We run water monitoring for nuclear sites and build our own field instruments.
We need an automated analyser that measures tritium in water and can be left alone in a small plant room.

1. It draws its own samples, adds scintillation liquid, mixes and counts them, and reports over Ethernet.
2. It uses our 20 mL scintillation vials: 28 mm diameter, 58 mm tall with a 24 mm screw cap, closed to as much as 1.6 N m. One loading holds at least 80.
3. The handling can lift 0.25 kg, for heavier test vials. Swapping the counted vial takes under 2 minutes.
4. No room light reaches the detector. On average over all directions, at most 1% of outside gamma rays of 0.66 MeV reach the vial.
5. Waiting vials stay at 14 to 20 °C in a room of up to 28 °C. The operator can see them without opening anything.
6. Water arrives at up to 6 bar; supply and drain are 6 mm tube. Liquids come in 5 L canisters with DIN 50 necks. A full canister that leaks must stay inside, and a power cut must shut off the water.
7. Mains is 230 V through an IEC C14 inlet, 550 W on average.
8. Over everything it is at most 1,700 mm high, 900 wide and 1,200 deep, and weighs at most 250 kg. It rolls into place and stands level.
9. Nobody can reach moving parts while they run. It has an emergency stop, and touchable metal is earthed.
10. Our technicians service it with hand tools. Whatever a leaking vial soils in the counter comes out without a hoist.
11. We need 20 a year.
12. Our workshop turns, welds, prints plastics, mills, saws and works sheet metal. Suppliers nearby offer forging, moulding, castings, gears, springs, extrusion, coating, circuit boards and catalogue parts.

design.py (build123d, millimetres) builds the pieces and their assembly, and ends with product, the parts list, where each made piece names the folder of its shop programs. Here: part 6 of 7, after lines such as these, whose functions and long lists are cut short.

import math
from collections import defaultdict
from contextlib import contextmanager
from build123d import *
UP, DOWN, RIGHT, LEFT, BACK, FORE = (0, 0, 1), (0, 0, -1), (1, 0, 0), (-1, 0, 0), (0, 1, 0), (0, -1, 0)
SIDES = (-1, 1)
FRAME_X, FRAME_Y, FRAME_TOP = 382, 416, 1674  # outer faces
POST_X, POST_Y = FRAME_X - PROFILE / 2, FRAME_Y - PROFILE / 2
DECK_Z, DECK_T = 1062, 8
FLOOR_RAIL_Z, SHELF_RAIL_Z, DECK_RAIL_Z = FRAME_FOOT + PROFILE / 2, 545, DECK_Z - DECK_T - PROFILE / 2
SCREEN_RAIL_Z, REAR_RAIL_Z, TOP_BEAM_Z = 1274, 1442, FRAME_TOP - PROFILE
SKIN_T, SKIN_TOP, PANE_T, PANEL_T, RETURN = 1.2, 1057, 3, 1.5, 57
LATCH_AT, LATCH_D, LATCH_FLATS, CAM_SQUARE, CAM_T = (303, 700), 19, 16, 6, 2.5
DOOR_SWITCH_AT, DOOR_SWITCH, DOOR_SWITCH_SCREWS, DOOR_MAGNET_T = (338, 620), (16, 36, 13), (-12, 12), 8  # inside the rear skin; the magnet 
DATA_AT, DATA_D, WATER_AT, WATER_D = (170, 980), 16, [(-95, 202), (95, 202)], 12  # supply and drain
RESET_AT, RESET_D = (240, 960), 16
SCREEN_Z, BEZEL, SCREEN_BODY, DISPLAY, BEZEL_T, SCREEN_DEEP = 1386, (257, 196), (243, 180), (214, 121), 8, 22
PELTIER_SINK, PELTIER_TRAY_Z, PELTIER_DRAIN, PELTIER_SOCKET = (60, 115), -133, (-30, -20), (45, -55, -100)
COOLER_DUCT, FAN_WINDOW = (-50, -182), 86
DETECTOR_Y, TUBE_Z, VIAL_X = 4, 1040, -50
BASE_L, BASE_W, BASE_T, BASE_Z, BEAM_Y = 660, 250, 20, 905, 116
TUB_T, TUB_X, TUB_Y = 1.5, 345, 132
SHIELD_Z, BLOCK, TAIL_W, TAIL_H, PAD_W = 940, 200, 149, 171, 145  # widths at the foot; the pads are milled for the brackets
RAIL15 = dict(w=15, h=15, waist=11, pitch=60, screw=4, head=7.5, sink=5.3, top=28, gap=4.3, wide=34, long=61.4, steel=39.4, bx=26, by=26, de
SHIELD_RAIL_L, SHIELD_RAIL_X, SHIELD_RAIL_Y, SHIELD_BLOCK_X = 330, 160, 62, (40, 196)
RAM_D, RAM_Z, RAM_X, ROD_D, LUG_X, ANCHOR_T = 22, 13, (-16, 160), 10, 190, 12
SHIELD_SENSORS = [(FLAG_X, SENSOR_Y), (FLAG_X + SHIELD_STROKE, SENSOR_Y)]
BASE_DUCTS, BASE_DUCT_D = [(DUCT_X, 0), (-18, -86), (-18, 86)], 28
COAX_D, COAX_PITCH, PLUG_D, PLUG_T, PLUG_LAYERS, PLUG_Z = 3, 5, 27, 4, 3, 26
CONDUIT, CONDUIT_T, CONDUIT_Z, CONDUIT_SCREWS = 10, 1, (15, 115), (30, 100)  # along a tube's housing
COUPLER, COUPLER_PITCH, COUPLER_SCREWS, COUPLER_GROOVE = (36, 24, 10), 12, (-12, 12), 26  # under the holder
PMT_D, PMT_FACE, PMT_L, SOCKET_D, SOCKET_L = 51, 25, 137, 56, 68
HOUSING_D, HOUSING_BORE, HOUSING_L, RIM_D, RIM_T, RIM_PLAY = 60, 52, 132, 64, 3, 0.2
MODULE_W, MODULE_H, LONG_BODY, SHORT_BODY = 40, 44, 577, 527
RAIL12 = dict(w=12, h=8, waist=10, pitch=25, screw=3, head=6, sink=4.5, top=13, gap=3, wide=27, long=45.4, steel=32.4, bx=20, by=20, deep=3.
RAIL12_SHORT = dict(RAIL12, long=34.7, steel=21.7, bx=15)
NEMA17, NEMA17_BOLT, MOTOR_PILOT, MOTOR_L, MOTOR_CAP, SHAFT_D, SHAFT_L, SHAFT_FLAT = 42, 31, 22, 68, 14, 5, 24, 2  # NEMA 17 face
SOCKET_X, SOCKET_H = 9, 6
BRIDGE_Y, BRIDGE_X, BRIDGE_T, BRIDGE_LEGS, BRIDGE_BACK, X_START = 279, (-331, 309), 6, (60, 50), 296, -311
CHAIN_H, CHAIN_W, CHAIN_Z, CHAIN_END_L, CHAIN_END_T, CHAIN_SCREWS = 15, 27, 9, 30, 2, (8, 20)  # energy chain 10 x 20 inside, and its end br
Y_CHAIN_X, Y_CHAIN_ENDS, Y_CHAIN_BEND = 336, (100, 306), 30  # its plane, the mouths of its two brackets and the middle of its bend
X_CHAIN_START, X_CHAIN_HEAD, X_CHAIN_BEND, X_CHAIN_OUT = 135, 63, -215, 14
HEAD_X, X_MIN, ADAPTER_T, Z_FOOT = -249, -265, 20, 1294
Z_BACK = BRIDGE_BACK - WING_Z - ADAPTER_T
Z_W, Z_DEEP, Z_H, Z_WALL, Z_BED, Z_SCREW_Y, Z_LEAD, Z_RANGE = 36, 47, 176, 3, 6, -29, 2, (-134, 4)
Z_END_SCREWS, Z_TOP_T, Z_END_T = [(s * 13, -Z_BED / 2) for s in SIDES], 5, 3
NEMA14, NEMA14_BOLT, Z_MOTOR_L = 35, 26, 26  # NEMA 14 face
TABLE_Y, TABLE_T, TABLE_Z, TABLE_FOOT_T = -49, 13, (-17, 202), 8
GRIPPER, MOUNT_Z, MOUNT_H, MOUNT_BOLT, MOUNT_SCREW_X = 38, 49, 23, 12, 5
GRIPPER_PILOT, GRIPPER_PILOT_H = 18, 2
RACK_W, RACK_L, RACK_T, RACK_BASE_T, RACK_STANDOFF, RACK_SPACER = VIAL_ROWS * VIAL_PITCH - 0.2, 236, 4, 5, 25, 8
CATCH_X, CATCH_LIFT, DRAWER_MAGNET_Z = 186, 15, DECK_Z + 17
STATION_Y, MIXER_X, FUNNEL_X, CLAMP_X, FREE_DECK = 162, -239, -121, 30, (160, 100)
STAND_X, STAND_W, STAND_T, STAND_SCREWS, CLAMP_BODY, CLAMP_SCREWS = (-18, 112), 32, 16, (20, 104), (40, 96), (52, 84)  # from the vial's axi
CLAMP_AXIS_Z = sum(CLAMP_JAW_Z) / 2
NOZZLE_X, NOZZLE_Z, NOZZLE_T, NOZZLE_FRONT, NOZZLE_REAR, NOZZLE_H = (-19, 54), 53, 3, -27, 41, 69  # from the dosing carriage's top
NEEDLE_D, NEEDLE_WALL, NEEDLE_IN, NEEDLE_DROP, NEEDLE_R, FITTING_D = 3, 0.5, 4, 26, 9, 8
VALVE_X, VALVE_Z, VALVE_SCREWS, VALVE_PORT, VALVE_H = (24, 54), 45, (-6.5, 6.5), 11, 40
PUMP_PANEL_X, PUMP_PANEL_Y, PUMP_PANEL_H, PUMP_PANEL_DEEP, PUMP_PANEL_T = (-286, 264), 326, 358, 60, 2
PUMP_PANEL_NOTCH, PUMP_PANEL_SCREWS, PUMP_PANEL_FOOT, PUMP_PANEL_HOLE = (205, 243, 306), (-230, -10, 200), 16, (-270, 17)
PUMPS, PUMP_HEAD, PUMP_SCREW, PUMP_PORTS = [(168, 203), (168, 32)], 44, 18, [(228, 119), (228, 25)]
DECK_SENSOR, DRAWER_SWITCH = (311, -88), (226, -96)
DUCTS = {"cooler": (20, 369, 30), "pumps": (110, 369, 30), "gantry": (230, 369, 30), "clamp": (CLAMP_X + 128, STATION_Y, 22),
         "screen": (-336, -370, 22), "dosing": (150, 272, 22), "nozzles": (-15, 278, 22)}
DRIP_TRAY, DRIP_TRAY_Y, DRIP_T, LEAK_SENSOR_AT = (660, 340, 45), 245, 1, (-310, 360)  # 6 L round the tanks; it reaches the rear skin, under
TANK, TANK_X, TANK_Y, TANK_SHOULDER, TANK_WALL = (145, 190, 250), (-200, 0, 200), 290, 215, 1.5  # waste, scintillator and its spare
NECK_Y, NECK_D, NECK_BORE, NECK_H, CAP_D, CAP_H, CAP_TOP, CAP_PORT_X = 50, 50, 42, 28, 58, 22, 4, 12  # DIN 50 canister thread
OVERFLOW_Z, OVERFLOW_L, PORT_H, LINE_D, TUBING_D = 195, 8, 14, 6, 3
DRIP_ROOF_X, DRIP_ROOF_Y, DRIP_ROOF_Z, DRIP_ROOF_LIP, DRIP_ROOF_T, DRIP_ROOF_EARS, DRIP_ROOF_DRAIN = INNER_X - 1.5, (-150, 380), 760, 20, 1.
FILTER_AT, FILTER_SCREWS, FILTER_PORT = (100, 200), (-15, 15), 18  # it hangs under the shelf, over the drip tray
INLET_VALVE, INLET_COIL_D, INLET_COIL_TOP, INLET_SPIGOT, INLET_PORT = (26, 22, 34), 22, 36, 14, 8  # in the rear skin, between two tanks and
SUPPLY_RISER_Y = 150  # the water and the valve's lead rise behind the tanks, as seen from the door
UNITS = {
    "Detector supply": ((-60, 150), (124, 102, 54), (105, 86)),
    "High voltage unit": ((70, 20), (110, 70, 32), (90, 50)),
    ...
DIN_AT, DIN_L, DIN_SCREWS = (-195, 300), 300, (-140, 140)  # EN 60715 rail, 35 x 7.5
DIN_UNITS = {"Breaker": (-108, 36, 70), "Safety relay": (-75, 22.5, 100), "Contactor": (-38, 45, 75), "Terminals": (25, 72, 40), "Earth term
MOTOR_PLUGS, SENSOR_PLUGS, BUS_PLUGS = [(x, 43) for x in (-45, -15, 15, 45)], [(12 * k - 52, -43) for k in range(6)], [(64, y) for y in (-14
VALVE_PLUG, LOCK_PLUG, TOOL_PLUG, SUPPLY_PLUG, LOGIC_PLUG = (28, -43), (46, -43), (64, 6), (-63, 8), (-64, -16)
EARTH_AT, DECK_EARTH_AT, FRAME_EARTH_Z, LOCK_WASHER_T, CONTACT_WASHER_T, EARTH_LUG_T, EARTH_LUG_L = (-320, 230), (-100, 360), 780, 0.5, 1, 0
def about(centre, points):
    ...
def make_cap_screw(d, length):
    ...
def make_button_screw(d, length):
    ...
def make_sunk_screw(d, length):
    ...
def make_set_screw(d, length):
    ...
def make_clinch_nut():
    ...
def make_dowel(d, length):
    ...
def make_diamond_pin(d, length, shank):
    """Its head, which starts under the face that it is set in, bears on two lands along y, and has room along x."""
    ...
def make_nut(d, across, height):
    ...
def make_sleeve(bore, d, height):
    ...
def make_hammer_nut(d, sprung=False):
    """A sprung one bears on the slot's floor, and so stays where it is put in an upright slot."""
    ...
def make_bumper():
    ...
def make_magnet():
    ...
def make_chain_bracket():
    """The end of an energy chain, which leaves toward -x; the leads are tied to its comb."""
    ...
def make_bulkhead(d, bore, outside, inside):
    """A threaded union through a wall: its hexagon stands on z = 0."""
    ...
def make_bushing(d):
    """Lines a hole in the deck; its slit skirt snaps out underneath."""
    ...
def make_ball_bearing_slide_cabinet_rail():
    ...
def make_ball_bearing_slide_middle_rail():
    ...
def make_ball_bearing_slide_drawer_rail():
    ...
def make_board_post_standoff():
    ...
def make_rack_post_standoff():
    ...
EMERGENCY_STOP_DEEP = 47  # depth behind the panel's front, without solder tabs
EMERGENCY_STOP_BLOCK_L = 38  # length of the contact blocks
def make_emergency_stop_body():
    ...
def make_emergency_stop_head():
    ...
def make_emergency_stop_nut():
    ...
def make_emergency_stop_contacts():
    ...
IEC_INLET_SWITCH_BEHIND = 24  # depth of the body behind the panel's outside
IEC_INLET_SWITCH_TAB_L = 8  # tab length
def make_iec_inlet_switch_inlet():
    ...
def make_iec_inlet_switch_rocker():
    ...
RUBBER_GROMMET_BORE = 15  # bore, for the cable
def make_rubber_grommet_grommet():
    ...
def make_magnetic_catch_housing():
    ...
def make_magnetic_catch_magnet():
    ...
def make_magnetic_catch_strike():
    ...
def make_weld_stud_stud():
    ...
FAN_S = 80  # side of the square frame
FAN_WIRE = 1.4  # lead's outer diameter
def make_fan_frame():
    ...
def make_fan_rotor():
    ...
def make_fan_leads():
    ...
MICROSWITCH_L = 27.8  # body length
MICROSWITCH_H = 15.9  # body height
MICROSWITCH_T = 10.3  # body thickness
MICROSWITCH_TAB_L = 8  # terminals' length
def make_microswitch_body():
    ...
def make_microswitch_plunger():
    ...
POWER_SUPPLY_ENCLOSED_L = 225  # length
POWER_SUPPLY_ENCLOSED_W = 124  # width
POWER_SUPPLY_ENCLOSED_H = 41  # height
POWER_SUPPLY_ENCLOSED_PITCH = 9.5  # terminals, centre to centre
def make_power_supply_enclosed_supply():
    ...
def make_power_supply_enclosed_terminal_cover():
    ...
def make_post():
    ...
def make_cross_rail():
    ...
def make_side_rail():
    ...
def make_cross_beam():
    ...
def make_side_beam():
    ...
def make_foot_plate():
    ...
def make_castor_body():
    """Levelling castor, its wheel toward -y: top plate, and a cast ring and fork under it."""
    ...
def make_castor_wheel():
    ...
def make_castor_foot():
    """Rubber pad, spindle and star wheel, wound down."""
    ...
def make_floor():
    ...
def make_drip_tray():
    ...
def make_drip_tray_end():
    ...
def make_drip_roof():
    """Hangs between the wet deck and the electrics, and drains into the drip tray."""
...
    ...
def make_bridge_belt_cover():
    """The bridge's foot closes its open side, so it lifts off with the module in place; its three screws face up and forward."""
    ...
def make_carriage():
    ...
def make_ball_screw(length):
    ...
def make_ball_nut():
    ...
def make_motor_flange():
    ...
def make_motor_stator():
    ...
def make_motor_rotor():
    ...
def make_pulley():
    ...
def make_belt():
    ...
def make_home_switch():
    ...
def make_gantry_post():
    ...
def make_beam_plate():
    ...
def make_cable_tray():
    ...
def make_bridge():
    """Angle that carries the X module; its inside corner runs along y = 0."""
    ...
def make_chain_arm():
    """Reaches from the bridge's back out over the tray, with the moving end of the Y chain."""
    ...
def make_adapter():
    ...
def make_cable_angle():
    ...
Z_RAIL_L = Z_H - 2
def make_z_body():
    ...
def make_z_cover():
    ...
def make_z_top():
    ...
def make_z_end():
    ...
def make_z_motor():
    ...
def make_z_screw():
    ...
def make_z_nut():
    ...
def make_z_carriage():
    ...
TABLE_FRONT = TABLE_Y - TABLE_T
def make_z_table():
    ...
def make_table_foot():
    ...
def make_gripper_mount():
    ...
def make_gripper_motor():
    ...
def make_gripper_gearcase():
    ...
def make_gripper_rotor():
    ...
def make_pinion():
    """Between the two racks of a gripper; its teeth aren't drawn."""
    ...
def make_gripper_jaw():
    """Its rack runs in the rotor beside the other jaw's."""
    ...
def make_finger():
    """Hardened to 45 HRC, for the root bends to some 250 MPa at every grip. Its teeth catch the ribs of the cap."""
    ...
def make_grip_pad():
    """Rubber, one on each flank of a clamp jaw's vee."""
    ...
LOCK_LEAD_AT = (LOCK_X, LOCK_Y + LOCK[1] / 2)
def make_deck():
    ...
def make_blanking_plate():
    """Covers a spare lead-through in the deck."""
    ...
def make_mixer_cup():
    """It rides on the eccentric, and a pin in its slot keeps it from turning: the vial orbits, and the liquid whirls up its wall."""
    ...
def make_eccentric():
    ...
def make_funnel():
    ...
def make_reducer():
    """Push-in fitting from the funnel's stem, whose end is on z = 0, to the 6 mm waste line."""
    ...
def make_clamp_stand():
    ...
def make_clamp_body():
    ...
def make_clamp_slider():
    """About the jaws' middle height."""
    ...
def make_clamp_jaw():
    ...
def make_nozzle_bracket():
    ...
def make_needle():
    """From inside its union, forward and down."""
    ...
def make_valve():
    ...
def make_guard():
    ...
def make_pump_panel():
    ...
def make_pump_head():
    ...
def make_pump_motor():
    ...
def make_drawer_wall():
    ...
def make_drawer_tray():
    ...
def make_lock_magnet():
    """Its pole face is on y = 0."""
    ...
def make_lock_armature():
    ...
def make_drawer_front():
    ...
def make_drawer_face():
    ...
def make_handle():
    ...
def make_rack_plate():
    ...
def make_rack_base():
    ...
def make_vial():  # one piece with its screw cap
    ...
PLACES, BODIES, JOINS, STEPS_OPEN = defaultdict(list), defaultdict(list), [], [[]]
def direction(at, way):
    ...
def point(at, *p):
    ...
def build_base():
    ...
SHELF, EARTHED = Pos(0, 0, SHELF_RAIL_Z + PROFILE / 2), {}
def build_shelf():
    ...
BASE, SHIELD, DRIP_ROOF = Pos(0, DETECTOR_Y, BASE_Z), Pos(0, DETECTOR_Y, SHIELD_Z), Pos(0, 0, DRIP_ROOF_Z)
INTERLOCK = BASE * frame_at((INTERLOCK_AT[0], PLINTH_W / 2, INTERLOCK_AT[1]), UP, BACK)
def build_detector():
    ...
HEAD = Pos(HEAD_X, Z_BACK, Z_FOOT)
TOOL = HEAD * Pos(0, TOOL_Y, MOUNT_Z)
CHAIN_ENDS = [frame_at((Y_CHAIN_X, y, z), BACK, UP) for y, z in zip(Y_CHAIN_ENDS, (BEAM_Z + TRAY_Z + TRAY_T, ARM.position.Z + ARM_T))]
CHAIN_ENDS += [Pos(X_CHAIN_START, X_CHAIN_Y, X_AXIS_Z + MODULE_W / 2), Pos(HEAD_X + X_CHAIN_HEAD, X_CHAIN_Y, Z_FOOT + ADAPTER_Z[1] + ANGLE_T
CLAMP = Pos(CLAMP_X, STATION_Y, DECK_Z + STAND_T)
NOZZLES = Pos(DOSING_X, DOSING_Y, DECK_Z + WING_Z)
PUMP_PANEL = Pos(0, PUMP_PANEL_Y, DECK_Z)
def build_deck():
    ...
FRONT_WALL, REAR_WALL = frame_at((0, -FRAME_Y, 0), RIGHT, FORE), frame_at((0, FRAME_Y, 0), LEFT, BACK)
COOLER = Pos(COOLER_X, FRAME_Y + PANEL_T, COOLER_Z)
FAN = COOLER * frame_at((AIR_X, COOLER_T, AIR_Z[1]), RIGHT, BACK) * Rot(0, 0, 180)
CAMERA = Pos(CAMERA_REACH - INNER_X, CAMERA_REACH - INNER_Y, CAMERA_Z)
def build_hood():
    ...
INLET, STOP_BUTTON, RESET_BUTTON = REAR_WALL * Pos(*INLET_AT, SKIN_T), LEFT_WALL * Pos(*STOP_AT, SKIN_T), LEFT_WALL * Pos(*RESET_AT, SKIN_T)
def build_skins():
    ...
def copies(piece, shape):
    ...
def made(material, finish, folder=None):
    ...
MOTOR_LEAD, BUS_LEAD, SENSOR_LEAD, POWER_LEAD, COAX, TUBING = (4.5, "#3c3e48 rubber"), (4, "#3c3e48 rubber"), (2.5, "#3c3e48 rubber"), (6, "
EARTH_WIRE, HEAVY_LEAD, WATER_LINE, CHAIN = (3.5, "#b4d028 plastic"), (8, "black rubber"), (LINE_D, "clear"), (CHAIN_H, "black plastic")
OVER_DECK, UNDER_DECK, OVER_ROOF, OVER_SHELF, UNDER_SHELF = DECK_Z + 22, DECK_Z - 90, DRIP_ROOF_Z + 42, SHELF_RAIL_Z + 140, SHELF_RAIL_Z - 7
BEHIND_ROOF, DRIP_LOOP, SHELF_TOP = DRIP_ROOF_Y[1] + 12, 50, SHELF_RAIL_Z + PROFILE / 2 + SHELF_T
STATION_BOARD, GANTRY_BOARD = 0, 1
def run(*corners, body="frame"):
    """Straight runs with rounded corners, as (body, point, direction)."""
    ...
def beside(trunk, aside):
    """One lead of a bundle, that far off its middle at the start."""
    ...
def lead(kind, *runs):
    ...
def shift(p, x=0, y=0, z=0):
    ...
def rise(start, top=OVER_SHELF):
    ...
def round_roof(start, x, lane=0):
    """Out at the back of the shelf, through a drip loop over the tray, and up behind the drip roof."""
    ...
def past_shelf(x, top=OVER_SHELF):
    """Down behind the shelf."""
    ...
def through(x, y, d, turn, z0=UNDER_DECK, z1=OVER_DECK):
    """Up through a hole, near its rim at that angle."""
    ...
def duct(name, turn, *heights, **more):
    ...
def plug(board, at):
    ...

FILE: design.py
def terminal(name, x=0, side=1, top=OVER_SHELF):
    if name in UNITS:
        (cx, cy), (_, width, height), _ = UNITS[name]
        return rise((cx + x, cy + width / 2 - 4, SHELF_TOP + height / 2), top)
    return rise((DIN_AT[0] + DIN_UNITS[name][0] + x, DIN_AT[1] + side * 32, SHELF_TOP + 0.65 * DIN_UNITS[name][2]), top)


def supply_terminal(k, top=OVER_SHELF):
    across_row = 3 + (k + 0.5) * POWER_SUPPLY_ENCLOSED_PITCH - POWER_SUPPLY_ENCLOSED_W / 2
    end = point(PLACES["Motor supply"][0], POWER_SUPPLY_ENCLOSED_L / 2 - 2, across_row, POWER_SUPPLY_ENCLOSED_H - 12)
    return [end, *rise(shift(end, x=40), top)]


def lug(what, out=0):
    return point(EARTHED[what], EARTH_LUG_L + out, 0, 2.4)


def into_cooler(turn, dx, dz):
    """Up through the deck and back through the grommet, that far off its middle."""
    under, over = duct("cooler", turn)
    inside = point(COOLER, COOLER_DUCT[0] + dx, 20, COOLER_DUCT[1] + dz)
    return [under, over, (inside[0], over[1], inside[2] - 45), (inside[0], over[1], inside[2]), inside]


def motor_socket(k, out=0):
    return point(PLACES["Motor stator"][k], SOCKET_X, 0, -MOTOR_L - 1 - out)


def cabinet_leads():
    def link(kind, a, b):
        return lead(kind, run(*a, *b[::-1]))

    def from_inlet(y):
        tab = point(INLET, 0, y, -IEC_INLET_SWITCH_BEHIND - IEC_INLET_SWITCH_TAB_L)
        return [tab, shift(tab, y=-60), shift(tab, y=-60, z=-90)]

    stop, reset = point(STOP_BUTTON, 0, -EMERGENCY_STOP_BLOCK_L / 2, 8 - EMERGENCY_STOP_DEEP), point(RESET_BUTTON, 0, 0, -28)
    guard = point(PLACES["Door switch"][0], 0, 0, -DOOR_SWITCH[2])
    low, high, higher = OVER_SHELF - 25, OVER_SHELF + 25, OVER_SHELF + 45
    live, earth = (from_inlet(y) for y in INLET_TABS)
    return [
        link(POWER_LEAD, live, round_roof(terminal("Breaker", top=high), live[0][0] + 10, 1)),
        link(EARTH_WIRE, earth, round_roof([lug("Shelf"), *rise(lug("Shelf", 25))], earth[0][0] - 10)),
        link(EARTH_WIRE, earth, [lug("Rear skin"), lug("Rear skin", 70)]),
        link(POWER_LEAD, terminal("Breaker", side=-1), terminal("Mains filter", -25)),
        link(POWER_LEAD, terminal("Mains filter", 10), supply_terminal(1)),
        link(POWER_LEAD, terminal("Mains filter", 28, top=high), terminal("Detector supply", -25, top=high)),
        link(HEAVY_LEAD, supply_terminal(6, higher), terminal("Terminals", -25, -1, higher)),
        link(POWER_LEAD, terminal("Terminals", -10, -1, high), terminal("Contactor", -12, -1, high)),
        link(BUS_LEAD, terminal("Terminals", -28, 1, higher), terminal("Safety relay", -5, 1, higher)),
        link(BUS_LEAD, terminal("Safety relay", 5, 1, high), terminal("Contactor", -2, 1, high)),
        link(BUS_LEAD, rise(stop, higher), terminal("Safety relay", 0, -1, higher)),
        link(SENSOR_LEAD, [reset, *rise(shift(reset, x=25), high)], terminal("Safety relay", 6, -1, high)),
        link(BUS_LEAD, [guard, *rise(shift(guard, y=-20), low)], terminal("Safety relay", -10, 1, low)),
        link(POWER_LEAD, terminal("Contactor", 0, -1), plug(STATION_BOARD, SUPPLY_PLUG)),
        link(POWER_LEAD, terminal("Contactor", 12, 1, high), rise(plug(GANTRY_BOARD, SUPPLY_PLUG)[0], high)),
        link(SENSOR_LEAD, terminal("Contactor", 12, -1), plug(GANTRY_BOARD, SENSOR_PLUGS[4])),
        *[link(BUS_LEAD, terminal("Terminals", 26 + 6 * board, -1), plug(board, LOGIC_PLUG)) for board in (STATION_BOARD, GANTRY_BOARD)],
        link(BUS_LEAD, plug(STATION_BOARD, BUS_PLUGS[0]), plug(GANTRY_BOARD, BUS_PLUGS[1])),
        link(SENSOR_LEAD, terminal("Detector supply", 5), terminal("High voltage unit", -40)),  # 0 V
        link(BUS_LEAD, terminal("Detector supply", 22, top=high), terminal("Analyser", -70, top=high)),
        link(BUS_LEAD, terminal("Analyser", -20), terminal("Preamplifier", -30)),
        link(COAX, terminal("Analyser", 10), terminal("Preamplifier", -15)),
        link(COAX, terminal("Analyser", 25), terminal("Preamplifier", 0)),
    ]


def earth_wires():
    def start(x, side, top=OVER_SHELF - 20):
        return terminal("Earth terminals", x, side, top)

    def from_below(what, x, side):
        return lead(EARTH_WIRE, run(*start(x, side), (*lug(what)[:2], OVER_SHELF - 20), lug(what)))

    panel, way = lug("Rear panel"), duct("cooler", 150)
    screen, (x, y, _), rail = lug("Screen"), DUCTS["screen"], SCREEN_RAIL_Z - 13
    door, hang = lug("Door"), SHELF_RAIL_Z - 30
    loop = run(*start(20, 1, OVER_SHELF + 45), (door[0] + 50, POST_Y - 4, OVER_SHELF + 45), (door[0] + 50, POST_Y - 4, hang))  # hangs slack by the hinges
    return [from_below("Left skin", -20, -1), from_below("Front skin", -7, -1), from_below("Right skin", 20, -1), from_below("Frame", -20, 1),
            lead(EARTH_WIRE, run(*round_roof(start(26, 1, OVER_SHELF + 10), way[0][0], 2), *way, shift(panel, z=-20), panel)),
            lead(EARTH_WIRE, run(*start(7, -1, OVER_SHELF - 35), (x, y, OVER_SHELF - 35), (x, y, rail), (screen[0] - 30, y, rail), (screen[0] - 30, y, screen[2]), screen)),
            lead(EARTH_WIRE, run(*round_roof(start(7, 1, OVER_SHELF), DECK_EARTH_AT[0] + DRIP_LOOP), lug("Deck", 30), lug("Deck"))),
            lead(EARTH_WIRE, run(*start(-7, 1, OVER_SHELF + 45), *rise(lug("Shelf", 25), OVER_SHELF + 45)[::-1], lug("Shelf"))),
            lead(EARTH_WIRE, loop, run((door[0], POST_Y - 4, hang), (door[0], POST_Y - 4, hang + 50), shift(door, z=-40), door, body="door"))]


def detector_leads():
    (x0, y0), front, back = about((0, DETECTOR_Y), BASE_DUCTS)
    socket, channel, floor = VIAL_X + PMT_FACE + PMT_L + SOCKET_L - 12, TUBE_Z - HOUSING_D / 2 - CONDUIT + 2.6, BASE_Z + 12
    under, leads = TUBE_Z - SOCKET_D / 2, []

    def into_coupler(side, t):
        """Through a conduit to the coupler's socket on that side."""
        port = (VIAL_X + side * (COUPLER[0] / 2 - 8), y0 + t * COUPLER_PITCH / 2, TUBE_Z + GROOVE_Z - COUPLER[2] / 2)
        return [(VIAL_X + side * (PMT_FACE + CONDUIT_Z[0] - 4), y0 + t * 2, channel), shift(port, x=side * 11), port]

    for s, ends in zip(SIDES, ((terminal("High voltage unit", -10), terminal("Preamplifier", 15)), (terminal("High voltage unit", 10), terminal("Preamplifier", 30)))):
        for t, end in zip(SIDES, ends):
            x, y = x0 + s * COAX_PITCH / 2, y0 + t * COAX_PITCH / 2
            way = [(x, y, channel), *into_coupler(-1, t)] if s > 0 else [(x, y, under)]
            leads.append(lead(COAX, run(*round_roof(end, 4 * s + 2 * t - 150, 2), (x, y, OVER_ROOF), (x, y, SHIELD_Z), *way)))
    for t in SIDES:
        leads.append(lead(COAX, run((socket, y0 + t * 2, under), (socket, y0 + t * 2, channel), *into_coupler(1, t))))

    def into_tub(start, hole, turn, top, lane=0):
        return [*round_roof(start, hole[0] + turn / 20 - 10, lane), *through(*hole, RUBBER_GROMMET_BORE, turn, OVER_ROOF, top)]

    ram = point(BASE, RAM_X[0] + 4, -RAM_D / 2, RAM_Z)
    leads.append(lead(MOTOR_LEAD, run(*into_tub(plug(STATION_BOARD, MOTOR_PLUGS[1]), front, 100, ram[2]), ram)))
    for k, (x, y) in enumerate(about((0, DETECTOR_Y), SHIELD_SENSORS)):
        z, lane = BASE_Z + 2, y + 20 + 4 * k
        leads.append(lead(SENSOR_LEAD, run(*into_tub(plug(STATION_BOARD, SENSOR_PLUGS[k]), front, 345 + 48 * k, floor), (front[0] + 36, lane, floor), (front[0] + 66, lane, z), (x, lane, z), (x, y + 6.5, z))))
    wall, z = DETECTOR_Y - TUB_Y + 8, DECK_Z - 50
    for kind, start, turn, end in ((SENSOR_LEAD, plug(STATION_BOARD, SENSOR_PLUGS[2]), 295, (*DECK_SENSOR, DECK_Z)), (BUS_LEAD, terminal("Safety relay", -6, -1), 235, (*DRAWER_SWITCH, DECK_Z)),
                                   (BUS_LEAD, plug(GANTRY_BOARD, LOCK_PLUG), 170, (*LOCK_LEAD_AT, DECK_Z + CATCH_LIFT))):
        way = into_tub(start, front, turn, floor, 1)
        leads.append(lead(kind, run(*way, (way[-1][0], wall, floor), (way[-1][0], wall, z), (end[0], wall, z), (*end[:2], z + 20), end)))
    common, make = point(INTERLOCK, -9, -MICROSWITCH_H / 2 - MICROSWITCH_TAB_L, MICROSWITCH_T / 2), point(INTERLOCK, MICROSWITCH_L / 2 + MICROSWITCH_TAB_L, -1.5, MICROSWITCH_T / 2)
    outside = DETECTOR_Y + TUB_Y - 4
    for start, turn, tail in ((terminal("Detector supply", 40), 120, [(common[0] - 20, outside, common[2] + 36), (common[0] - 20, common[1], common[2] + 18), shift(common, x=-20), common]),
                              (terminal("High voltage unit", 40), 60, [(make[0], outside, make[2] + 24), (*make[:2], make[2] + 24), make])):
        way = into_tub(start, back, turn, floor - 5, 3)
        leads.append(lead(SENSOR_LEAD, run(*way, (way[-1][0], outside, floor - 5), (way[-1][0], outside, tail[0][2]), *tail)))
    return leads


def chain_way(k):
    """The middle of an energy chain, from its fixed bracket round the bend to the moving one. The bend rolls along at half the axis's speed."""
    (fixed, moving), (on, moves) = CHAIN_ENDS[2 * k:2 * k + 2], (("frame", "bridge"), ("bridge", "x carriage"))[k]
    a, b, way = Vector(point(fixed, 0, 0, CHAIN_Z)), Vector(point(moving, 0, 0, CHAIN_Z)), Vector(direction(fixed, LEFT))
    low, r = a + way * (Y_CHAIN_ENDS[0] - Y_CHAIN_BEND, X_CHAIN_START - X_CHAIN_BEND)[k], (b.Z - a.Z) / 2
    return [(on, a, way), (on, low, way), (on, low + way * r + Vector(0, 0, r), Vector(UP)), (on, low + Vector(0, 0, 2 * r), -way), (moves, b, -way)]


def gantry_leads():
    gx, gy, _ = DUCTS["gantry"]
    y_chain, x_chain = chain_way(0), chain_way(1)
    (x, _, low), (_, arm, high), on_module, on_angle = (tuple(chain[k][1]) for chain in (y_chain, x_chain) for k in (0, -1))
    behind, back, over_panel, branch, angle = FRAME_Y - 14, BRIDGE_BACK + 16, DECK_Z + PUMP_PANEL_H + 20, X_CHAIN_START + 77, Z_BACK + ADAPTER_T / 2
    along_y = run((gx, gy, UNDER_DECK), (gx, gy, OVER_DECK), (gx, behind, OVER_DECK + 70), (gx, behind, low), (x, behind, low), y_chain[0][1])[:-1] + y_chain[:-1]
    along_y += run((x, arm, high), (x, arm + 60, high), (x, arm + 60, over_panel), (x, back, over_panel), (branch + 24, back, over_panel), body="bridge")
    along_x = run((branch + 23, back, over_panel), (branch, back, over_panel), shift(on_module, x=CHAIN_END_L + 15), on_module, body="bridge")[1:-1] + x_chain[:-1]
    turn, mast = shift(on_angle, x=CHAIN_END_L + 30), (HEAD_X + 55, angle, on_angle[2])
    along_x += run(on_angle, turn, (turn[0], *mast[1:]), mast, shift(mast, z=30), body="x carriage")

    def in_chain(kind, at, lane, trunk, tail, body="bridge", last=()):
        """The leads lie side by side, and are tied to the comb at each end of a chain."""
        trunk = beside(trunk, (0, lane, 0))
        start, (_, end, way) = trunk[0][1], trunk[-1]
        feed = run(*round_roof(plug(GANTRY_BOARD, at), gx + lane, 1), (start.X, start.Y, UNDER_DECK - 60), start)
        return lead(kind, feed[:-1], trunk, run(end, *tail(end), body=body)[1:], last)

    def ahead(target):
        return lambda end: [(target[0] - 55, end.Y, end.Z), shift(target, x=-55), target]

    def above(target, top):
        return lambda end: [(end.X, end.Y, top), (*target[:2], top), target]

    x_switch, z_switch = point(PLACES["Home switch"][2], 6, 14, 2.5), point(PLACES["Home switch"][3], 0, 22, 2.5)
    z_socket, groove = point(HEAD, 4.5, -5.5, Z_H + Z_TOP_T + Z_MOTOR_L + 5), point(HEAD, 0, TABLE_FRONT - 0.7, TABLE_Z[1])
    down_table = run(shift(groove, z=30), point(TOOL, 0, GRIPPER / 2 - 0.7, MOUNT_H + 45), point(TOOL, 0, 0, MOUNT_H + 15), point(TOOL, 0, 0, GRIPPER_PILOT_H), body="z table")
    leads = [lead(CHAIN, beside(chain, Vector(direction(end, BACK)) * s * (CHAIN_W - CHAIN_H) / 2)) for chain, end in ((y_chain, CHAIN_ENDS[0]), (x_chain, CHAIN_ENDS[2])) for s in SIDES]  # its two sides
    leads += [
        in_chain(MOTOR_LEAD, MOTOR_PLUGS[1], 7.5, along_y, ahead(motor_socket(3))),
        in_chain(SENSOR_LEAD, SENSOR_PLUGS[1], -8, along_y, ahead(x_switch)),
        in_chain(MOTOR_LEAD, MOTOR_PLUGS[2], 2.5, along_y + along_x, above(z_socket, z_socket[2] + 45), "x carriage"),
        in_chain(SENSOR_LEAD, SENSOR_PLUGS[2], -1.2, along_y + along_x, above(z_switch, z_socket[2] + 55), "x carriage"),
        in_chain(BUS_LEAD, TOOL_PLUG, -4.6, along_y + along_x, above(shift(groove, z=60), groove[2] + 100), "x carriage", down_table),  # a free loop, long enough for the Z stroke
    ]

    def from_board(at, name, turn, **heights):
        return [*round_roof(plug(GANTRY_BOARD, at), DUCTS[name][0] + turn / 20, 2), *duct(name, turn, **heights)]

    notch, panel = DECK_Z + PUMP_PANEL_NOTCH[1] + 5, PUMP_PANEL_Y + 30
    y_socket, y_switch, turn = motor_socket(2), point(PLACES["Home switch"][1], 0, -5, 2.5), motor_socket(2, 26)
    leads.append(lead(MOTOR_LEAD, run(*from_board(MOTOR_PLUGS[0], "gantry", 200), (turn[0], panel, OVER_DECK + 130), (turn[0], panel, notch), (*turn[:2], notch), turn, y_socket)))
    leads.append(lead(SENSOR_LEAD, run(*from_board(SENSOR_PLUGS[0], "gantry", 330), (y_switch[0] - 12, panel, OVER_DECK + 130), (y_switch[0] - 12, panel, notch), (y_switch[0] - 12, y_switch[1] + 14, notch),
                                       (*y_switch[:2], notch), y_switch)))
    socket, switch = motor_socket(1), point(PLACES["Home switch"][0], -6, 8, 2.5)
    leads.append(lead(MOTOR_LEAD, run(*from_board(MOTOR_PLUGS[3], "dosing", 90, z1=socket[2]), socket)))
    leads.append(lead(SENSOR_LEAD, run(*from_board(SENSOR_PLUGS[3], "dosing", 270, z1=switch[2]), switch)))
    return leads

def station_leads():
    clamp, mixer = point(CLAMP, CLAMP_BODY[1], 0, CLAMP_AXIS_Z), motor_socket(0)
    leads = [lead(MOTOR_LEAD, run(*round_roof(plug(STATION_BOARD, MOTOR_PLUGS[0]), -110, 1), shift(mixer, z=-90), mixer)),
             lead(BUS_LEAD, run(*round_roof(plug(STATION_BOARD, TOOL_PLUG), DUCTS["clamp"][0]), *duct("clamp", 0, z1=clamp[2]), clamp))]
    for k, (x, z) in enumerate(PUMPS):
        end, way = point(PUMP_PANEL, x, 46, z), duct("pumps", 90 - 60 * k)
        leads.append(lead(MOTOR_LEAD, run(*round_roof(plug(STATION_BOARD, MOTOR_PLUGS[2 + k]), way[0][0]), *way, (x - 36, end[1] + 26, end[2] + 12), shift(end, y=26), end)))
    coil, riser = point(PLACES["Inlet valve"][0], 0, INLET_COIL_TOP - 10, -(INLET_VALVE[2] + INLET_COIL_D) / 2), SUPPLY_RISER_Y + 15
    leads.append(lead(BUS_LEAD, run(*plug(GANTRY_BOARD, VALVE_PLUG), *past_shelf(60), (60, riser, UNDER_SHELF), (coil[0], riser, UNDER_SHELF - 70), (coil[0], riser, coil[2]), coil)))
    for k, (piece, at, board) in enumerate((("Waste cap", (0, -10, CAP_TOP), STATION_BOARD), ("Suction lance", (0, -15, CAP_TOP), STATION_BOARD), ("Leak sensor", (0, 0, 12), GANTRY_BOARD))):
        end = point(PLACES[piece][0], *at)
        leads.append(lead(BUS_LEAD, run(*plug(board, SENSOR_PLUGS[3 + k]), *past_shelf(5 * k - 74), (*end[:2], UNDER_SHELF), end)))

    screen, camera = point(FRONT_WALL, -100, SCREEN_Z - 80, -SCREEN_DEEP), point(CAMERA, -38, 0, -20)
    data = point(REAR_WALL, *DATA_AT, SKIN_T - 10)
    from_outside = [data, *rise(shift(data, y=-40), OVER_ROOF)]
    for k, start in enumerate((terminal("Terminals", 5, -1), plug(STATION_BOARD, BUS_PLUGS[1]), terminal("Analyser", 60), from_outside, [camera, shift(camera, x=-18, y=-14)])):
        corner, on_rail = duct("screen", 72 * k, start[-1][2], SCREEN_RAIL_Z - 8 + 5 * k)  # four come up through the deck, and the camera's comes down
        end = shift(screen, x=12 * k)
        leads.append(lead(BUS_LEAD, run(*start, corner, on_rail, (end[0] - 30, screen[1] + 24, on_rail[2]), shift(end, y=24), end)))
    socket, fan = point(PLACES["Peltier unit"][0], *shift(PELTIER_SOCKET, y=6, z=2)), point(FAN, 0, -FAN_S / 2 - 12, FAN_WIRE / 2 + 0.1)
    way = into_cooler(330, 2.8, 2.8)
    leads.append(lead(POWER_LEAD, run(*round_roof(terminal("Terminals", 20), way[0][0] + 8), *way[:-1], (way[-1][0], socket[1], way[-1][2]), (*socket[:2], way[-1][2]), socket)))
    for s, colour in zip(SIDES, ("red plastic", "black plastic")):
        way, end = into_cooler(210 - 6 * s, s * FAN_WIRE / 2 - 4.2, 2.8), shift(fan, x=s * FAN_WIRE / 2)
        leads.append(lead((FAN_WIRE, colour), run(*round_roof(terminal("Terminals", 6 + 3 * s), way[0][0] + s, 1), *way, (end[0], *way[-1][1:]), shift(end, z=-14), end)))
    return leads


def liquid_lines():
    """Sample: inlet valve, filter, pump, valve, needle. Scintillator: suction lance, pump, valve, needle.
    The funnel and the cooler's condensate fall into the waste tank, and its overflow falls to the drain. All pass behind the electrics, over the drip tray."""
    def port(cap, x=0):
        return rise(point(PLACES[cap][0], x, 0, CAP_TOP + 2), UNDER_SHELF - 30)

    supply, drain = point(PLACES["Inlet valve"][0], 0, 0, 2 - INLET_VALVE[2] - INLET_PORT), point(REAR_WALL, *WATER_AT[1], SKIN_T - 10)
    inlet, outlet = (point(PLACES["Inlet filter"][0], s * 25, 0, FILTER_PORT) for s in (1, -1))
    funnel, overflow = point(PLACES["Reducer"][0], 0, 0, -4), point(PLACES["Waste tank"][0], TANK[0] / 2 + OVERFLOW_L - 2, NECK_Y, OVERFLOW_Z)
    nipple, drip = point(PLACES["Peltier unit"][0], *PELTIER_DRAIN, PELTIER_TRAY_Z - 2), into_cooler(90, 0, -3.8)
    gutter, spout = point(DRIP_ROOF, *DRIP_ROOF_DRAIN, -6), point(PLACES["Drip tray"][0], DRIP_ROOF_DRAIN[0] - 10, DRIP_TRAY[1] / 2 - 20, DRIP_TRAY[2] - 10)
    lines = [
        lead(WATER_LINE, run(supply, (supply[0], SUPPLY_RISER_Y, supply[2]), (supply[0], SUPPLY_RISER_Y, UNDER_SHELF - 100), shift(inlet, x=55, y=-30, z=-50), shift(inlet, x=55), inlet)),
        lead(WATER_LINE, run(funnel, shift(funnel, z=-100), *past_shelf(FUNNEL_X, OVER_ROOF + 20), *port("Waste cap", -CAP_PORT_X)[::-1])),
        lead(WATER_LINE, run(*port("Waste cap", CAP_PORT_X), *past_shelf(DUCTS["cooler"][0], OVER_ROOF + 60)[::-1], *drip, (*nipple[:2], drip[-1][2] + 4), nipple)),
        lead(WATER_LINE, run(overflow, (drain[0], *overflow[1:]), (drain[0], overflow[1], drain[2]), drain)),
        lead(WATER_LINE, run(gutter, shift(gutter, z=-35), *past_shelf(gutter[0], gutter[2] - 75), shift(spout, z=100), spout)),
    ]
    nx, ny, _ = DUCTS["nozzles"]
    trunk = run((nx, ny, UNDER_DECK), (nx, ny, OVER_DECK)) + [("frame", Vector(nx - 12, ny + 18, DECK_Z + 135), Vector(UP))]
    middle = point(NOZZLES, sum(VALVE_X) / 2, NOZZLE_REAR + 6, NOZZLE_H + 24)
    trunk += run(shift(middle, y=12), middle, body="nozzles")
    sources = [[outlet, *rise(shift(outlet, x=-40), UNDER_SHELF)], port("Suction lance")]
    for k, ((x, z), (port_x, port_z)) in enumerate(zip(PUMPS, PUMP_PORTS)):
        def pump_tail(s):
            socket, hole = point(PUMP_PANEL, x + PUMP_HEAD / 2 + 5, -6, z + s * 9), point(PUMP_PANEL, port_x + s * 4, 0, port_z + s * 5)
            front = [shift(hole, y=-6)] if k else [shift(hole, y=-24), shift(hole, y=-24, z=40), (hole[0], *socket[1:])]
            way = duct("pumps", 180 + 80 * k + 20 * s)
            return [*way, (*way[1][:2], DECK_Z + 75 + 5 * s), (x + 30, PUMP_PANEL_Y + 34 + 4 * s, DECK_Z + 75 + 10 * k), shift(hole, y=24), *front, socket]

        valve = PLACES["Valve"][k]
        top, under, coil = point(valve, 10, 0, VALVE_PORT), point(valve, -10, 0, VALVE_PORT), point(valve, 9, 0, VALVE_H - 6)
        feed, wire = (beside(trunk, Vector(4, 0, 0).rotate(Axis.Z, 90 * lane)) for lane in (k, 2 + k))
        union, outlet_way = point(NOZZLES, NOZZLE_X[k], NOZZLE_FRONT + 10, NOZZLE_Z), pump_tail(1)[::-1]
        lines += [
            lead(TUBING, run(*sources[k], *past_shelf(DUCTS["pumps"][0] - 10 - 10 * k, OVER_ROOF)[::-1], *pump_tail(-1))),
            lead(TUBING, run(*outlet_way, shift(outlet_way[-1], z=-50), (feed[0][1].X, feed[0][1].Y, UNDER_DECK - 50), feed[0][1])[:-1], feed, run(shift(top, z=22), top, body="nozzles")),
            lead(TUBING, run(under, shift(under, z=-22), shift(union, y=10, z=under[2] - 22 - union[2]), shift(union, y=10), union, body="nozzles")),
        ]
        start, pins = wire[0][1], plug(STATION_BOARD, (VALVE_PLUG[0] + 5 * k - 2.5, VALVE_PLUG[1]))
        lines.append(lead(BUS_LEAD, run(*round_roof(pins, 60 + 5 * k, 2), (start.X, start.Y, UNDER_DECK - 80), start)[:-1], wire, run(shift(coil, z=18), coil, body="nozzles")))
    return lines


if __name__ == "__main__":
    build_base()
    build_shelf()
    build_detector()
    build_deck()
    build_hood()
    build_skins()
    castings, beds = (make_fixed_lead(), make_moving_lead()), [make_bed(k) for k in range(2)]
    assembly = Compound(children=[
        *copies("Post", make_post()),  # Post
        *copies("Side rail", make_side_rail()),  # Side rail
        *copies("Cross rail", make_cross_rail()),  # Cross rail
        *copies("Hammer nut M6", make_hammer_nut(6)),  # Hammer nut M6
        *copies("Foot plate", make_foot_plate()),  # Foot plate
        *copies("Castor body", make_castor_body()),  # Castor body
        *copies("Castor foot", make_castor_foot()),  # Castor foot
        *copies("Castor wheel", make_castor_wheel()),  # Castor wheel
        *copies("Hammer nut M4", make_hammer_nut(4, sprung=True)),  # Hammer nut M4
        *copies("Floor", make_floor()),  # Floor
        *copies("Inlet filter", make_filter()),  # Inlet filter
        *copies("Valve", make_valve()),  # Valve
        *copies("Drip tray", make_drip_tray()),  # Drip tray
        *copies("Drip tray end", make_drip_tray_end()),  # Drip tray end
        *copies("Leak sensor", make_leak_sensor()),  # Leak sensor
        *copies("Waste tank", make_tank(overflow=True)),  # Waste tank
        *copies("Waste cap", make_waste_cap()),  # Waste cap
        *copies("Tank", make_tank()),  # Tank
        *copies("Suction lance", make_suction_lance()),  # Suction lance
        *copies("Tank cap", make_tank_cap()),  # Tank cap
        *copies("Shelf", make_shelf()),  # Shelf
        *copies("Detector supply", make_unit("Detector supply")),  # Detector supply
        *copies("High voltage unit", make_unit("High voltage unit")),  # High voltage unit
        *copies("Analyser", make_unit("Analyser")),  # Analyser
        *copies("Preamplifier", make_unit("Preamplifier")),  # Preamplifier
        *copies("Mains filter", make_unit("Mains filter")),  # Mains filter
        *copies("Motor supply", make_power_supply_enclosed_supply()),  # Motor supply
        *copies("Supply cover", make_power_supply_enclosed_terminal_cover()),  # Supply cover
        *copies("Lock washer", make_sleeve(4.3, 8, LOCK_WASHER_T)),  # Lock washer
        *copies("DIN rail", make_din_rail()),  # DIN rail
        *copies("Nut M4", make_nut(4, 7, 3.2)),  # Nut M4
        *copies("Breaker", make_din_unit("Breaker")),  # Breaker
        *copies("Safety relay", make_din_unit("Safety relay")),  # Safety relay
        *copies("Contactor", make_din_unit("Contactor")),  # Contactor
        *copies("Terminals", make_din_unit("Terminals")),  # Terminals
        *copies("Earth terminals", make_din_unit("Earth terminals")),  # Earth terminals
        *copies("Earth lug", make_earth_lug()),  # Earth lug
        *copies("Board standoff", make_board_post_standoff()),  # Board standoff
        *copies("Motion board", make_motion_board()),  # Motion board
        *copies("Side beam", make_side_beam()),  # Side beam
        *copies("Cross beam", make_cross_beam()),  # Cross beam
        *copies("Drip roof", make_drip_roof()),  # Drip roof
        *copies("Drip roof end", make_drip_roof_end()),  # Drip roof end
        *copies("Roof drain", make_roof_drain()),  # Roof drain
        *copies("Tub", make_tub()),  # Tub
        *copies("Grommet", make_rubber_grommet_grommet()),  # Grommet
        *copies("Detector base", make_detector_base()),  # Detector base
        *copies("Light plug", make_light_plug()),  # Light plug
        *copies("Shield rail", make_rail(RAIL15, SHIELD_RAIL_L)),  # Shield rail
        *copies("Shield block", make_block(RAIL15)),  # Shield block
        *copies("Plinth", make_plinth()),  # Plinth
        *copies("Anchor", make_anchor()),  # Anchor
        *copies("Actuator case", make_actuator_case()),  # Actuator case
        *copies("Actuator rod", make_actuator_rod()),  # Actuator rod
        *copies("Lug", make_lug()),  # Lug
        *copies("Bumper", make_bumper()),  # Bumper
        *copies("Sled", make_sled()),  # Sled
        *copies("Flag", make_flag()),  # Flag
        *copies("Sensor", make_sensor()),  # Sensor
        *copies("Slot sensor", make_slot_sensor()),  # Slot sensor
        *copies("Striker", make_striker()),  # Striker
        *copies("Interlock switch", make_microswitch_body()),  # Interlock switch
        *copies("Interlock plunger", make_microswitch_plunger()),  # Interlock plunger
        *copies("Fixed shield", make_fixed_shield()),  # Fixed shield
        *copies("Fixed lead", castings[0]),  # Fixed lead
        *copies("Moving lead", castings[1]),  # Moving lead
        *copies("Holder insert", make_holder_insert()),  # Holder insert
        *copies("Fixed bed", beds[0]),  # Fixed bed
        *copies("Moving bed", beds[1]),  # Moving bed
        *copies("Lift plug", make_set_screw(8, 12)),  # Lift plug
        *copies("Shield bracket", make_shield_bracket()),  # Shield bracket
        *copies("Light seal", make_light_seal()),  # Light seal
        *copies("Vial holder", make_vial_holder()),  # Vial holder
        *copies("Reflector", make_reflector()),  # Reflector
        *copies("Holder lid", make_holder_lid()),  # Holder lid
        *copies("Conduit", make_conduit()),  # Conduit
        *copies("Coupler", make_coupler()),  # Coupler
        *copies("Tube housing", make_tube_housing()),  # Tube housing
        *copies("Tube plate", make_tube_plate()),  # Tube plate
        *copies("Tube collar", make_tube_collar()),  # Tube collar
        *copies("Photomultiplier", make_photomultiplier()),  # Photomultiplier
        *copies("Tube socket", make_tube_socket()),  # Tube socket
        *copies("Moving shield", make_moving_shield()),  # Moving shield
        *copies("Deck", make_deck()),  # Deck
        *copies("Motor stator", make_motor_stator()),  # Motor stator
        *copies("Motor rotor", make_motor_rotor()),  # Motor rotor
        *copies("Motor flange", make_motor_flange()),  # Motor flange
        *copies("Mixer cup", make_mixer_cup()),  # Mixer cup
        *copies("Eccentric", make_eccentric()),  # Eccentric
        *copies("Bearing 6801 inner", make_sleeve(12, 14.9, 5)),  # Bearing 6801 inner
        *copies("Bearing 6801 outer", make_sleeve(15.4, 21, 5)),  # Bearing 6801 outer
        *copies("Funnel", make_funnel()),  # Funnel
        *copies("Blanking plate", make_blanking_plate()),  # Blanking plate
        *copies("Reducer", make_reducer()),  # Reducer
        *copies("Drawer switch", make_sensor()),  # Drawer switch
        *copies("Bushing 30", make_bushing(30)),  # Bushing 30
        *copies("Bushing 22", make_bushing(22)),  # Bushing 22
        *copies("Contact washer", make_sleeve(4.1, 14, CONTACT_WASHER_T)),  # Contact washer
        *copies("Clamp stand", make_clamp_stand()),  # Clamp stand
        *copies("Clamp body", make_clamp_body()),  # Clamp body
        *copies("Clamp pinion", make_pinion()),  # Clamp pinion
        *copies("Clamp slider", make_clamp_slider()),  # Clamp slider
        *copies("Clamp jaw", make_clamp_jaw()),  # Clamp jaw
        *copies("Grip pad", make_grip_pad()),  # Grip pad
        *copies("Clamped vial", make_vial()),  # Clamped vial
        *copies("Short body", make_short_body()),  # Short body
        *copies("Short rail", make_rail(RAIL12, module_rail(SHORT_BODY))),  # Short rail
        *copies("Short block", make_block(RAIL12)),  # Short block
        *copies("Carriage", make_carriage()),  # Carriage
        *copies("Magnet", make_magnet()),  # Magnet
        *copies("Short ball screw", make_ball_screw(SHORT_BODY)),  # Short ball screw
        *copies("Short ball nut", make_ball_nut()),  # Short ball nut
        *copies("Bearing block", make_bearing_block()),  # Bearing block
        *copies("Bearing 696 inner", make_sleeve(6, 8.9, 5)),  # Bearing 696 inner
        *copies("Bearing 696 outer", make_sleeve(9.4, 15, 5)),  # Bearing 696 outer
        *copies("Bearing spacer", make_sleeve(6.05, 8.5, 2)),  # Bearing spacer
        *copies("Lock nut", make_nut(6, 10, 3)),  # Lock nut
        *copies("Motor plate", make_motor_plate()),  # Motor plate
        *copies("Home switch", make_home_switch()),  # Home switch
        *copies("Pulley", make_pulley()),  # Pulley
        *copies("Belt", make_belt()),  # Belt
        *copies("Belt cover", make_belt_cover()),  # Belt cover
        *copies("Bridge belt cover", make_bridge_belt_cover()),  # Bridge belt cover
        *copies("Bearing 686 inner", make_sleeve(6, 8.2, 5)),  # Bearing 686 inner
        *copies("Bearing 686 outer", make_sleeve(8.7, 13, 5)),  # Bearing 686 outer
        *copies("End cap", make_end_cap()),  # End cap
        *copies("Short strip", make_short_strip()),  # Short strip
        *copies("Stop block", make_stop_block()),  # Stop block
        *copies("Nozzle bracket", make_nozzle_bracket()),  # Nozzle bracket
        *copies("Needle union", make_bulkhead(FITTING_D, NEEDLE_D, 12, 10)),  # Needle union
        *copies("Nut M8", make_nut(8, 13, 4)),  # Nut M8
        *copies("Needle", make_needle()),  # Needle
        *copies("Guard", make_guard()),  # Guard
        *copies("Pump panel", make_pump_panel()),  # Pump panel
        *copies("Pump head", make_pump_head()),  # Pump head
        *copies("Pump motor", make_pump_motor()),  # Pump motor
        *copies("Nut M3", make_nut(3, 5.5, 2.4)),  # Nut M3
        *copies("Drawer wall", make_drawer_wall()),  # Drawer wall
        *copies("Slide outer", make_ball_bearing_slide_cabinet_rail()),  # Slide outer
        *copies("Slide middle", make_ball_bearing_slide_middle_rail()),  # Slide middle
        *copies("Catch spacer", make_sleeve(3.2, 6, CATCH_LIFT)),  # Catch spacer
        *copies("Catch housing", make_magnetic_catch_housing()),  # Catch housing
        *copies("Catch magnet", make_magnetic_catch_magnet()),  # Catch magnet
        *copies("Lock magnet", make_lock_magnet()),  # Lock magnet
        *copies("Lock armature", make_lock_armature()),  # Lock armature
        *copies("Drawer tray", make_drawer_tray()),  # Drawer tray
        *copies("Slide inner", make_ball_bearing_slide_drawer_rail()),  # Slide inner
        *copies("Catch strike", make_magnetic_catch_strike()),  # Catch strike
        *copies("Drawer front", make_drawer_front()),  # Drawer front
        *copies("Drawer face", make_drawer_face()),  # Drawer face
        *copies("Handle", make_handle()),  # Handle
        *copies("Rack base", make_rack_base()),  # Rack base
        *copies("Rack standoff", make_rack_post_standoff()),  # Rack standoff
        *copies("Rack plate", make_rack_plate()),  # Rack plate
        *copies("Rack spacer", make_sleeve(3.2, 6, RACK_SPACER)),  # Rack spacer
        *copies("Vial", make_vial()),  # Vial
        *copies("Gantry post", make_gantry_post()),  # Gantry post
        *copies("Beam plate", make_beam_plate()),  # Beam plate
        *copies("Long body", make_long_body()),  # Long body
        *copies("Long rail", make_rail(RAIL12, module_rail(LONG_BODY))),  # Long rail
        *copies("Long block", make_block(RAIL12)),  # Long block
        *copies("Long strip", make_long_strip()),  # Long strip
        *copies("Long ball screw", make_ball_screw(LONG_BODY)),  # Long ball screw
        *copies("Long ball nut", make_ball_nut()),  # Long ball nut
        *copies("Cable tray", make_cable_tray()),  # Cable tray
        *copies("Bridge", make_bridge()),  # Bridge
        *copies("Z body", make_z_body()),  # Z body
        *copies("Z rail", make_rail(RAIL12_SHORT, Z_RAIL_L)),  # Z rail
        *copies("Z block", make_block(RAIL12_SHORT)),  # Z block
        *copies("Z top", make_z_top()),  # Z top
        *copies("Z motor", make_z_motor()),  # Z motor
        *copies("Z screw", make_z_screw()),  # Z screw
        *copies("Z carriage", make_z_carriage()),  # Z carriage
        *copies("Z nut", make_z_nut()),  # Z nut
        *copies("Z end", make_z_end()),  # Z end
        *copies("Z cover", make_z_cover()),  # Z cover
        *copies("Adapter", make_adapter()),  # Adapter
        *copies("Cable angle", make_cable_angle()),  # Cable angle
        *copies("Gripper mount", make_gripper_mount()),  # Gripper mount
        *copies("Gripper motor", make_gripper_motor()),  # Gripper motor
        *copies("Gripper gearcase", make_gripper_gearcase()),  # Gripper gearcase
        *copies("Gripper rotor", make_gripper_rotor()),  # Gripper rotor
        *copies("Gripper pinion", make_pinion()),  # Gripper pinion
        *copies("Gripper jaw", make_gripper_jaw()),  # Gripper jaw
        *copies("Finger", make_finger()),  # Finger
        *copies("Z table", make_z_table()),  # Z table
        *copies("Table foot", make_table_foot()),  # Table foot
        *copies("Chain arm", make_chain_arm()),  # Chain arm
        *copies("Chain bracket", make_chain_bracket()),  # Chain bracket
        *copies("Light rail", make_cross_rail()),  # Light rail
        *copies("Camera plate", make_camera_plate()),  # Camera plate
        *copies("Camera", make_camera()),  # Camera
        *copies("Rear panel", make_rear_panel()),  # Rear panel
        *copies("Cooler chassis", make_cooler_chassis()),  # Cooler chassis
        *copies("Clinch nut", make_clinch_nut()),  # Clinch nut
        *copies("Fan frame", make_fan_frame()),  # Fan frame
        *copies("Fan rotor", make_fan_rotor()),  # Fan rotor
        *copies("Fan leads", make_fan_leads()),  # Fan leads
        *copies("Cooler partition", make_cooler_partition()),  # Cooler partition
        *copies("Peltier unit", make_peltier_unit()),  # Peltier unit
        *copies("Cooler hood", make_cooler_hood()),  # Cooler hood
        *copies("Fan shroud", make_fan_shroud()),  # Fan shroud
        *copies("Partition lining", make_partition_lining()),  # Partition lining
        *copies("Side lining", make_side_lining()),  # Side lining
        *copies("End lining", make_end_lining()),  # End lining
        *copies("Side pane", make_side_pane()),  # Side pane
        *copies("Roof", make_roof()),  # Roof
        *copies("Front cover", make_front_cover()),  # Front cover
        *copies("Screen case", make_screen_case()),  # Screen case
        *copies("Screen glass", make_screen_glass()),  # Screen glass
        *copies("Screen display", make_screen_display()),  # Screen display
        *copies("Screen clamp", make_screen_clamp()),  # Screen clamp
        *copies("Rear skin", make_rear_skin()),  # Rear skin
        *copies("Earth stud", make_weld_stud_stud()),  # Earth stud
        *copies("Mains inlet", make_iec_inlet_switch_inlet()),  # Mains inlet
        *copies("Mains rocker", make_iec_inlet_switch_rocker()),  # Mains rocker
        *copies("Inlet cover", make_inlet_cover()),  # Inlet cover
        *copies("Heat insert", make_heat_insert()),  # Heat insert
        *copies("Inlet valve", make_inlet_valve()),  # Inlet valve
        *copies("Data socket", make_bulkhead(DATA_D, 9, 14, 10)),  # Data socket
        *copies("Data socket nut", make_nut(DATA_D, 20, 4)),  # Data socket nut
        *copies("Water union", make_bulkhead(WATER_D, LINE_D, 16, 10)),  # Water union
        *copies("Water union nut", make_nut(WATER_D, 16, 4)),  # Water union nut
        *copies("Skin screw", make_button_screw(4, 8)),  # Skin screw
        *copies("Hinge pin leaf", make_hinge_pin_leaf()),  # Hinge pin leaf
        *copies("Door", make_door()),  # Door
        *copies("Hinge door leaf", make_hinge_door_leaf()),  # Hinge door leaf
        *copies("Hinge top door leaf", make_hinge_door_leaf()),  # Hinge top door leaf
        *copies("Hinge top leaf", make_hinge_top_leaf()),  # Hinge top leaf
        *copies("Latch body", make_latch_body()),  # Latch body
        *copies("Latch plug", make_latch_plug()),  # Latch plug
        *copies("Latch nut", make_nut(LATCH_D, 22, 4)),  # Latch nut
        *copies("Latch cam", make_latch_cam()),  # Latch cam
        *copies("Door switch", make_door_switch()),  # Door switch
        *copies("Door magnet", make_door_magnet()),  # Door magnet
        *copies("Left skin", make_left_skin()),  # Left skin
        *copies("Stop button body", make_emergency_stop_body()),  # Stop button body
        *copies("Stop button head", make_emergency_stop_head()),  # Stop button head
        *copies("Stop button nut", make_emergency_stop_nut()),  # Stop button nut
        *copies("Stop contacts", make_emergency_stop_contacts()),  # Stop contacts
        *copies("Reset button body", make_reset_body()),  # Reset button body
        *copies("Reset button cap", make_reset_cap()),  # Reset button cap
        *copies("Reset button nut", make_nut(RESET_D, 19, 3)),  # Reset button nut
        *copies("Right skin", make_right_skin()),  # Right skin
        *copies("Front skin", make_front_skin()),  # Front skin
        *copies("Dowel 3x10", make_dowel(3, 10)),  # Dowel 3x10
        *copies("Dowel 3x16", make_dowel(3, 16)),  # Dowel 3x16
        *copies("Dowel 4x12", make_dowel(4, 12)),  # Dowel 4x12
        *copies("Dowel 6x16", make_dowel(6, 16)),  # Dowel 6x16
        *copies("Diamond pin 3x10", make_diamond_pin(3, 10, 4.5)),  # Diamond pin 3x10
        *copies("Diamond pin 3x16", make_diamond_pin(3, 16, 5.5)),  # Diamond pin 3x16
        *copies("Button screw M3x4", make_button_screw(3, 4)),  # Button screw M3x4
        *copies("Button screw M3x6", make_button_screw(3, 6)),  # Button screw M3x6
        *copies("Button screw M3x8", make_button_screw(3, 8)),  # Button screw M3x8
        *copies("Button screw M3x10", make_button_screw(3, 10)),  # Button screw M3x10
        *copies("Button screw M3x16", make_button_screw(3, 16)),  # Button screw M3x16
        *copies("Button screw M3x20", make_button_screw(3, 20)),  # Button screw M3x20
        *copies("Button screw M3x25", make_button_screw(3, 25)),  # Button screw M3x25
        *copies("Button screw M4x6", make_button_screw(4, 6)),  # Button screw M4x6
        *copies("Button screw M4x8", make_button_screw(4, 8)),  # Button screw M4x8
        *copies("Button screw M4x10", make_button_screw(4, 10)),  # Button screw M4x10
        *copies("Button screw M4x12", make_button_screw(4, 12)),  # Button screw M4x12
        *copies("Button screw M4x16", make_button_screw(4, 16)),  # Button screw M4x16
        *copies("Button screw M8x20", make_button_screw(8, 20)),  # Button screw M8x20
        *copies("Cap screw M3x8", make_cap_screw(3, 8)),  # Cap screw M3x8
        *copies("Cap screw M3x10", make_cap_screw(3, 10)),  # Cap screw M3x10
        *copies("Cap screw M3x12", make_cap_screw(3, 12)),  # Cap screw M3x12
        *copies("Cap screw M3x16", make_cap_screw(3, 16)),  # Cap screw M3x16
        *copies("Cap screw M3x20", make_cap_screw(3, 20)),  # Cap screw M3x20
        *copies("Cap screw M3x25", make_cap_screw(3, 25)),  # Cap screw M3x25
        *copies("Cap screw M3x30", make_cap_screw(3, 30)),  # Cap screw M3x30
        *copies("Cap screw M3x40", make_cap_screw(3, 40)),  # Cap screw M3x40
        *copies("Cap screw M4x14", make_cap_screw(4, 14)),  # Cap screw M4x14
        *copies("Cap screw M4x16", make_cap_screw(4, 16)),  # Cap screw M4x16
        *copies("Cap screw M4x20", make_cap_screw(4, 20)),  # Cap screw M4x20
        *copies("Cap screw M4x30", make_cap_screw(4, 30)),  # Cap screw M4x30
        *copies("Cap screw M4x70", make_cap_screw(4, 70)),  # Cap screw M4x70
        *copies("Cap screw M5x16", make_cap_screw(5, 16)),  # Cap screw M5x16
        *copies("Cap screw M5x20", make_cap_screw(5, 20)),  # Cap screw M5x20
        *copies("Cap screw M6x12", make_cap_screw(6, 12)),  # Cap screw M6x12
        *copies("Cap screw M6x16", make_cap_screw(6, 16)),  # Cap screw M6x16
        *copies("Cap screw M6x30", make_cap_screw(6, 30)),  # Cap screw M6x30
        *copies("Cap screw M6x40", make_cap_screw(6, 40)),  # Cap screw M6x40
        *copies("Cap screw M8x12", make_cap_screw(8, 12)),  # Cap screw M8x12
        *copies("Cap screw M8x25", make_cap_screw(8, 25)),  # Cap screw M8x25
        *copies("Set screw M3x5", make_set_screw(3, 5)),  # Set screw M3x5
        *copies("Set screw M3x4", make_set_screw(3, 4)),  # Set screw M3x4
        *copies("Set screw M4x12", make_set_screw(4, 12)),  # Set screw M4x12
        *copies("Sunk screw M3x6", make_sunk_screw(3, 6)),  # Sunk screw M3x6
        *copies("Sunk screw M3x8", make_sunk_screw(3, 8)),  # Sunk screw M3x8
        *copies("Sunk screw M3x10", make_sunk_screw(3, 10)),  # Sunk screw M3x10

        *copies("Sunk screw M3x12", make_sunk_screw(3, 12)),  # Sunk screw M3x12
        *copies("Sunk screw M4x12", make_sunk_screw(4, 12)),  # Sunk screw M4x12
        *copies("Sunk screw M4x16", make_sunk_screw(4, 16)),  # Sunk screw M4x16
        *copies("Sunk screw M4x25", make_sunk_screw(4, 25)),  # Sunk screw M4x25
        *copies("Sunk screw M5x20", make_sunk_screw(5, 20)),  # Sunk screw M5x20
        *copies("Sunk screw M6x16", make_sunk_screw(6, 16)),  # Sunk screw M6x16
        *copies("Sunk screw M8x25", make_sunk_screw(8, 25)),  # Sunk screw M8x25
    ])

    PROFILE_ALLOY, PLATE, SHEET = "aluminium 6063-T6", "aluminium 6061-T6", "aluminium 5052-H32"
    BLUE, SHIELD_PAINT, DARK, PALE, CHAMPAGNE = "#443cc4 paint", "#b4bee6 paint", "#34363f anodised aluminium", "#b4bcdc anodised aluminium", "#c4b0a6 anodised aluminium"
    pieces = {
        **{name: made(PROFILE_ALLOY, CHAMPAGNE) for name in ("Post", "Cross rail", "Side rail", "Cross beam", "Side beam", "Gantry post")},
        "Light rail": made(PROFILE_ALLOY, "#c6cfee anodised aluminium", "cross_rail"),
        **{name: made(SHEET, BLUE) for name in ("Front skin", "Right skin", "Left skin", "Rear skin", "Door")},
        **{name: made(SHEET, "#554de0 paint") for name in ("Cooler chassis", "Cooler hood")},
        **{name: made(SHEET, "aluminium") for name in ("Floor", "Shelf", "Drip roof", "Drip roof end", "Cooler partition")},
        **{name: made("acrylic", "clear") for name in ("Side pane", "Roof", "Front cover")},
        **{name: made(PLATE, "aluminium") for name in ("Foot plate", "Detector base", "Lug", "Striker")},
        **{name: made(PROFILE_ALLOY, DARK) for name in ("Long body", "Short body", "Bridge")},
        **{name: made(PLATE, DARK) for name in ("Plinth", "End cap", "Bearing block", "Motor plate", "Carriage", "Stop block", "Beam plate", "Adapter", "Z body", "Z top", "Z end", "Z carriage", "Z table",
                                                "Table foot", "Gripper mount", "Clamp stand", "Clamp jaw", "Blanking plate", "Drawer face")},
        **{name: made(SHEET, DARK) for name in ("Cable angle", "Chain arm", "Nozzle bracket", "Guard", "Camera plate", "Flag")},
        **{name: made(PLATE, PALE) for name in ("Drawer wall", "Drawer front")},
        **{name: made("stainless steel 304", "#eceefa stainless steel") for name in ("Long strip", "Short strip")},
        **{name: made("stainless steel 304", "stainless steel") for name in ("Drip tray", "Drip tray end", "Handle", "Shield bracket")},
        **{name: made("aluminium A356", SHIELD_PAINT) for name in ("Fixed shield", "Moving shield")},
        **{name: made("acetal (POM)", "#d8de6c plastic") for name in ("Rack plate", "Rack base")},
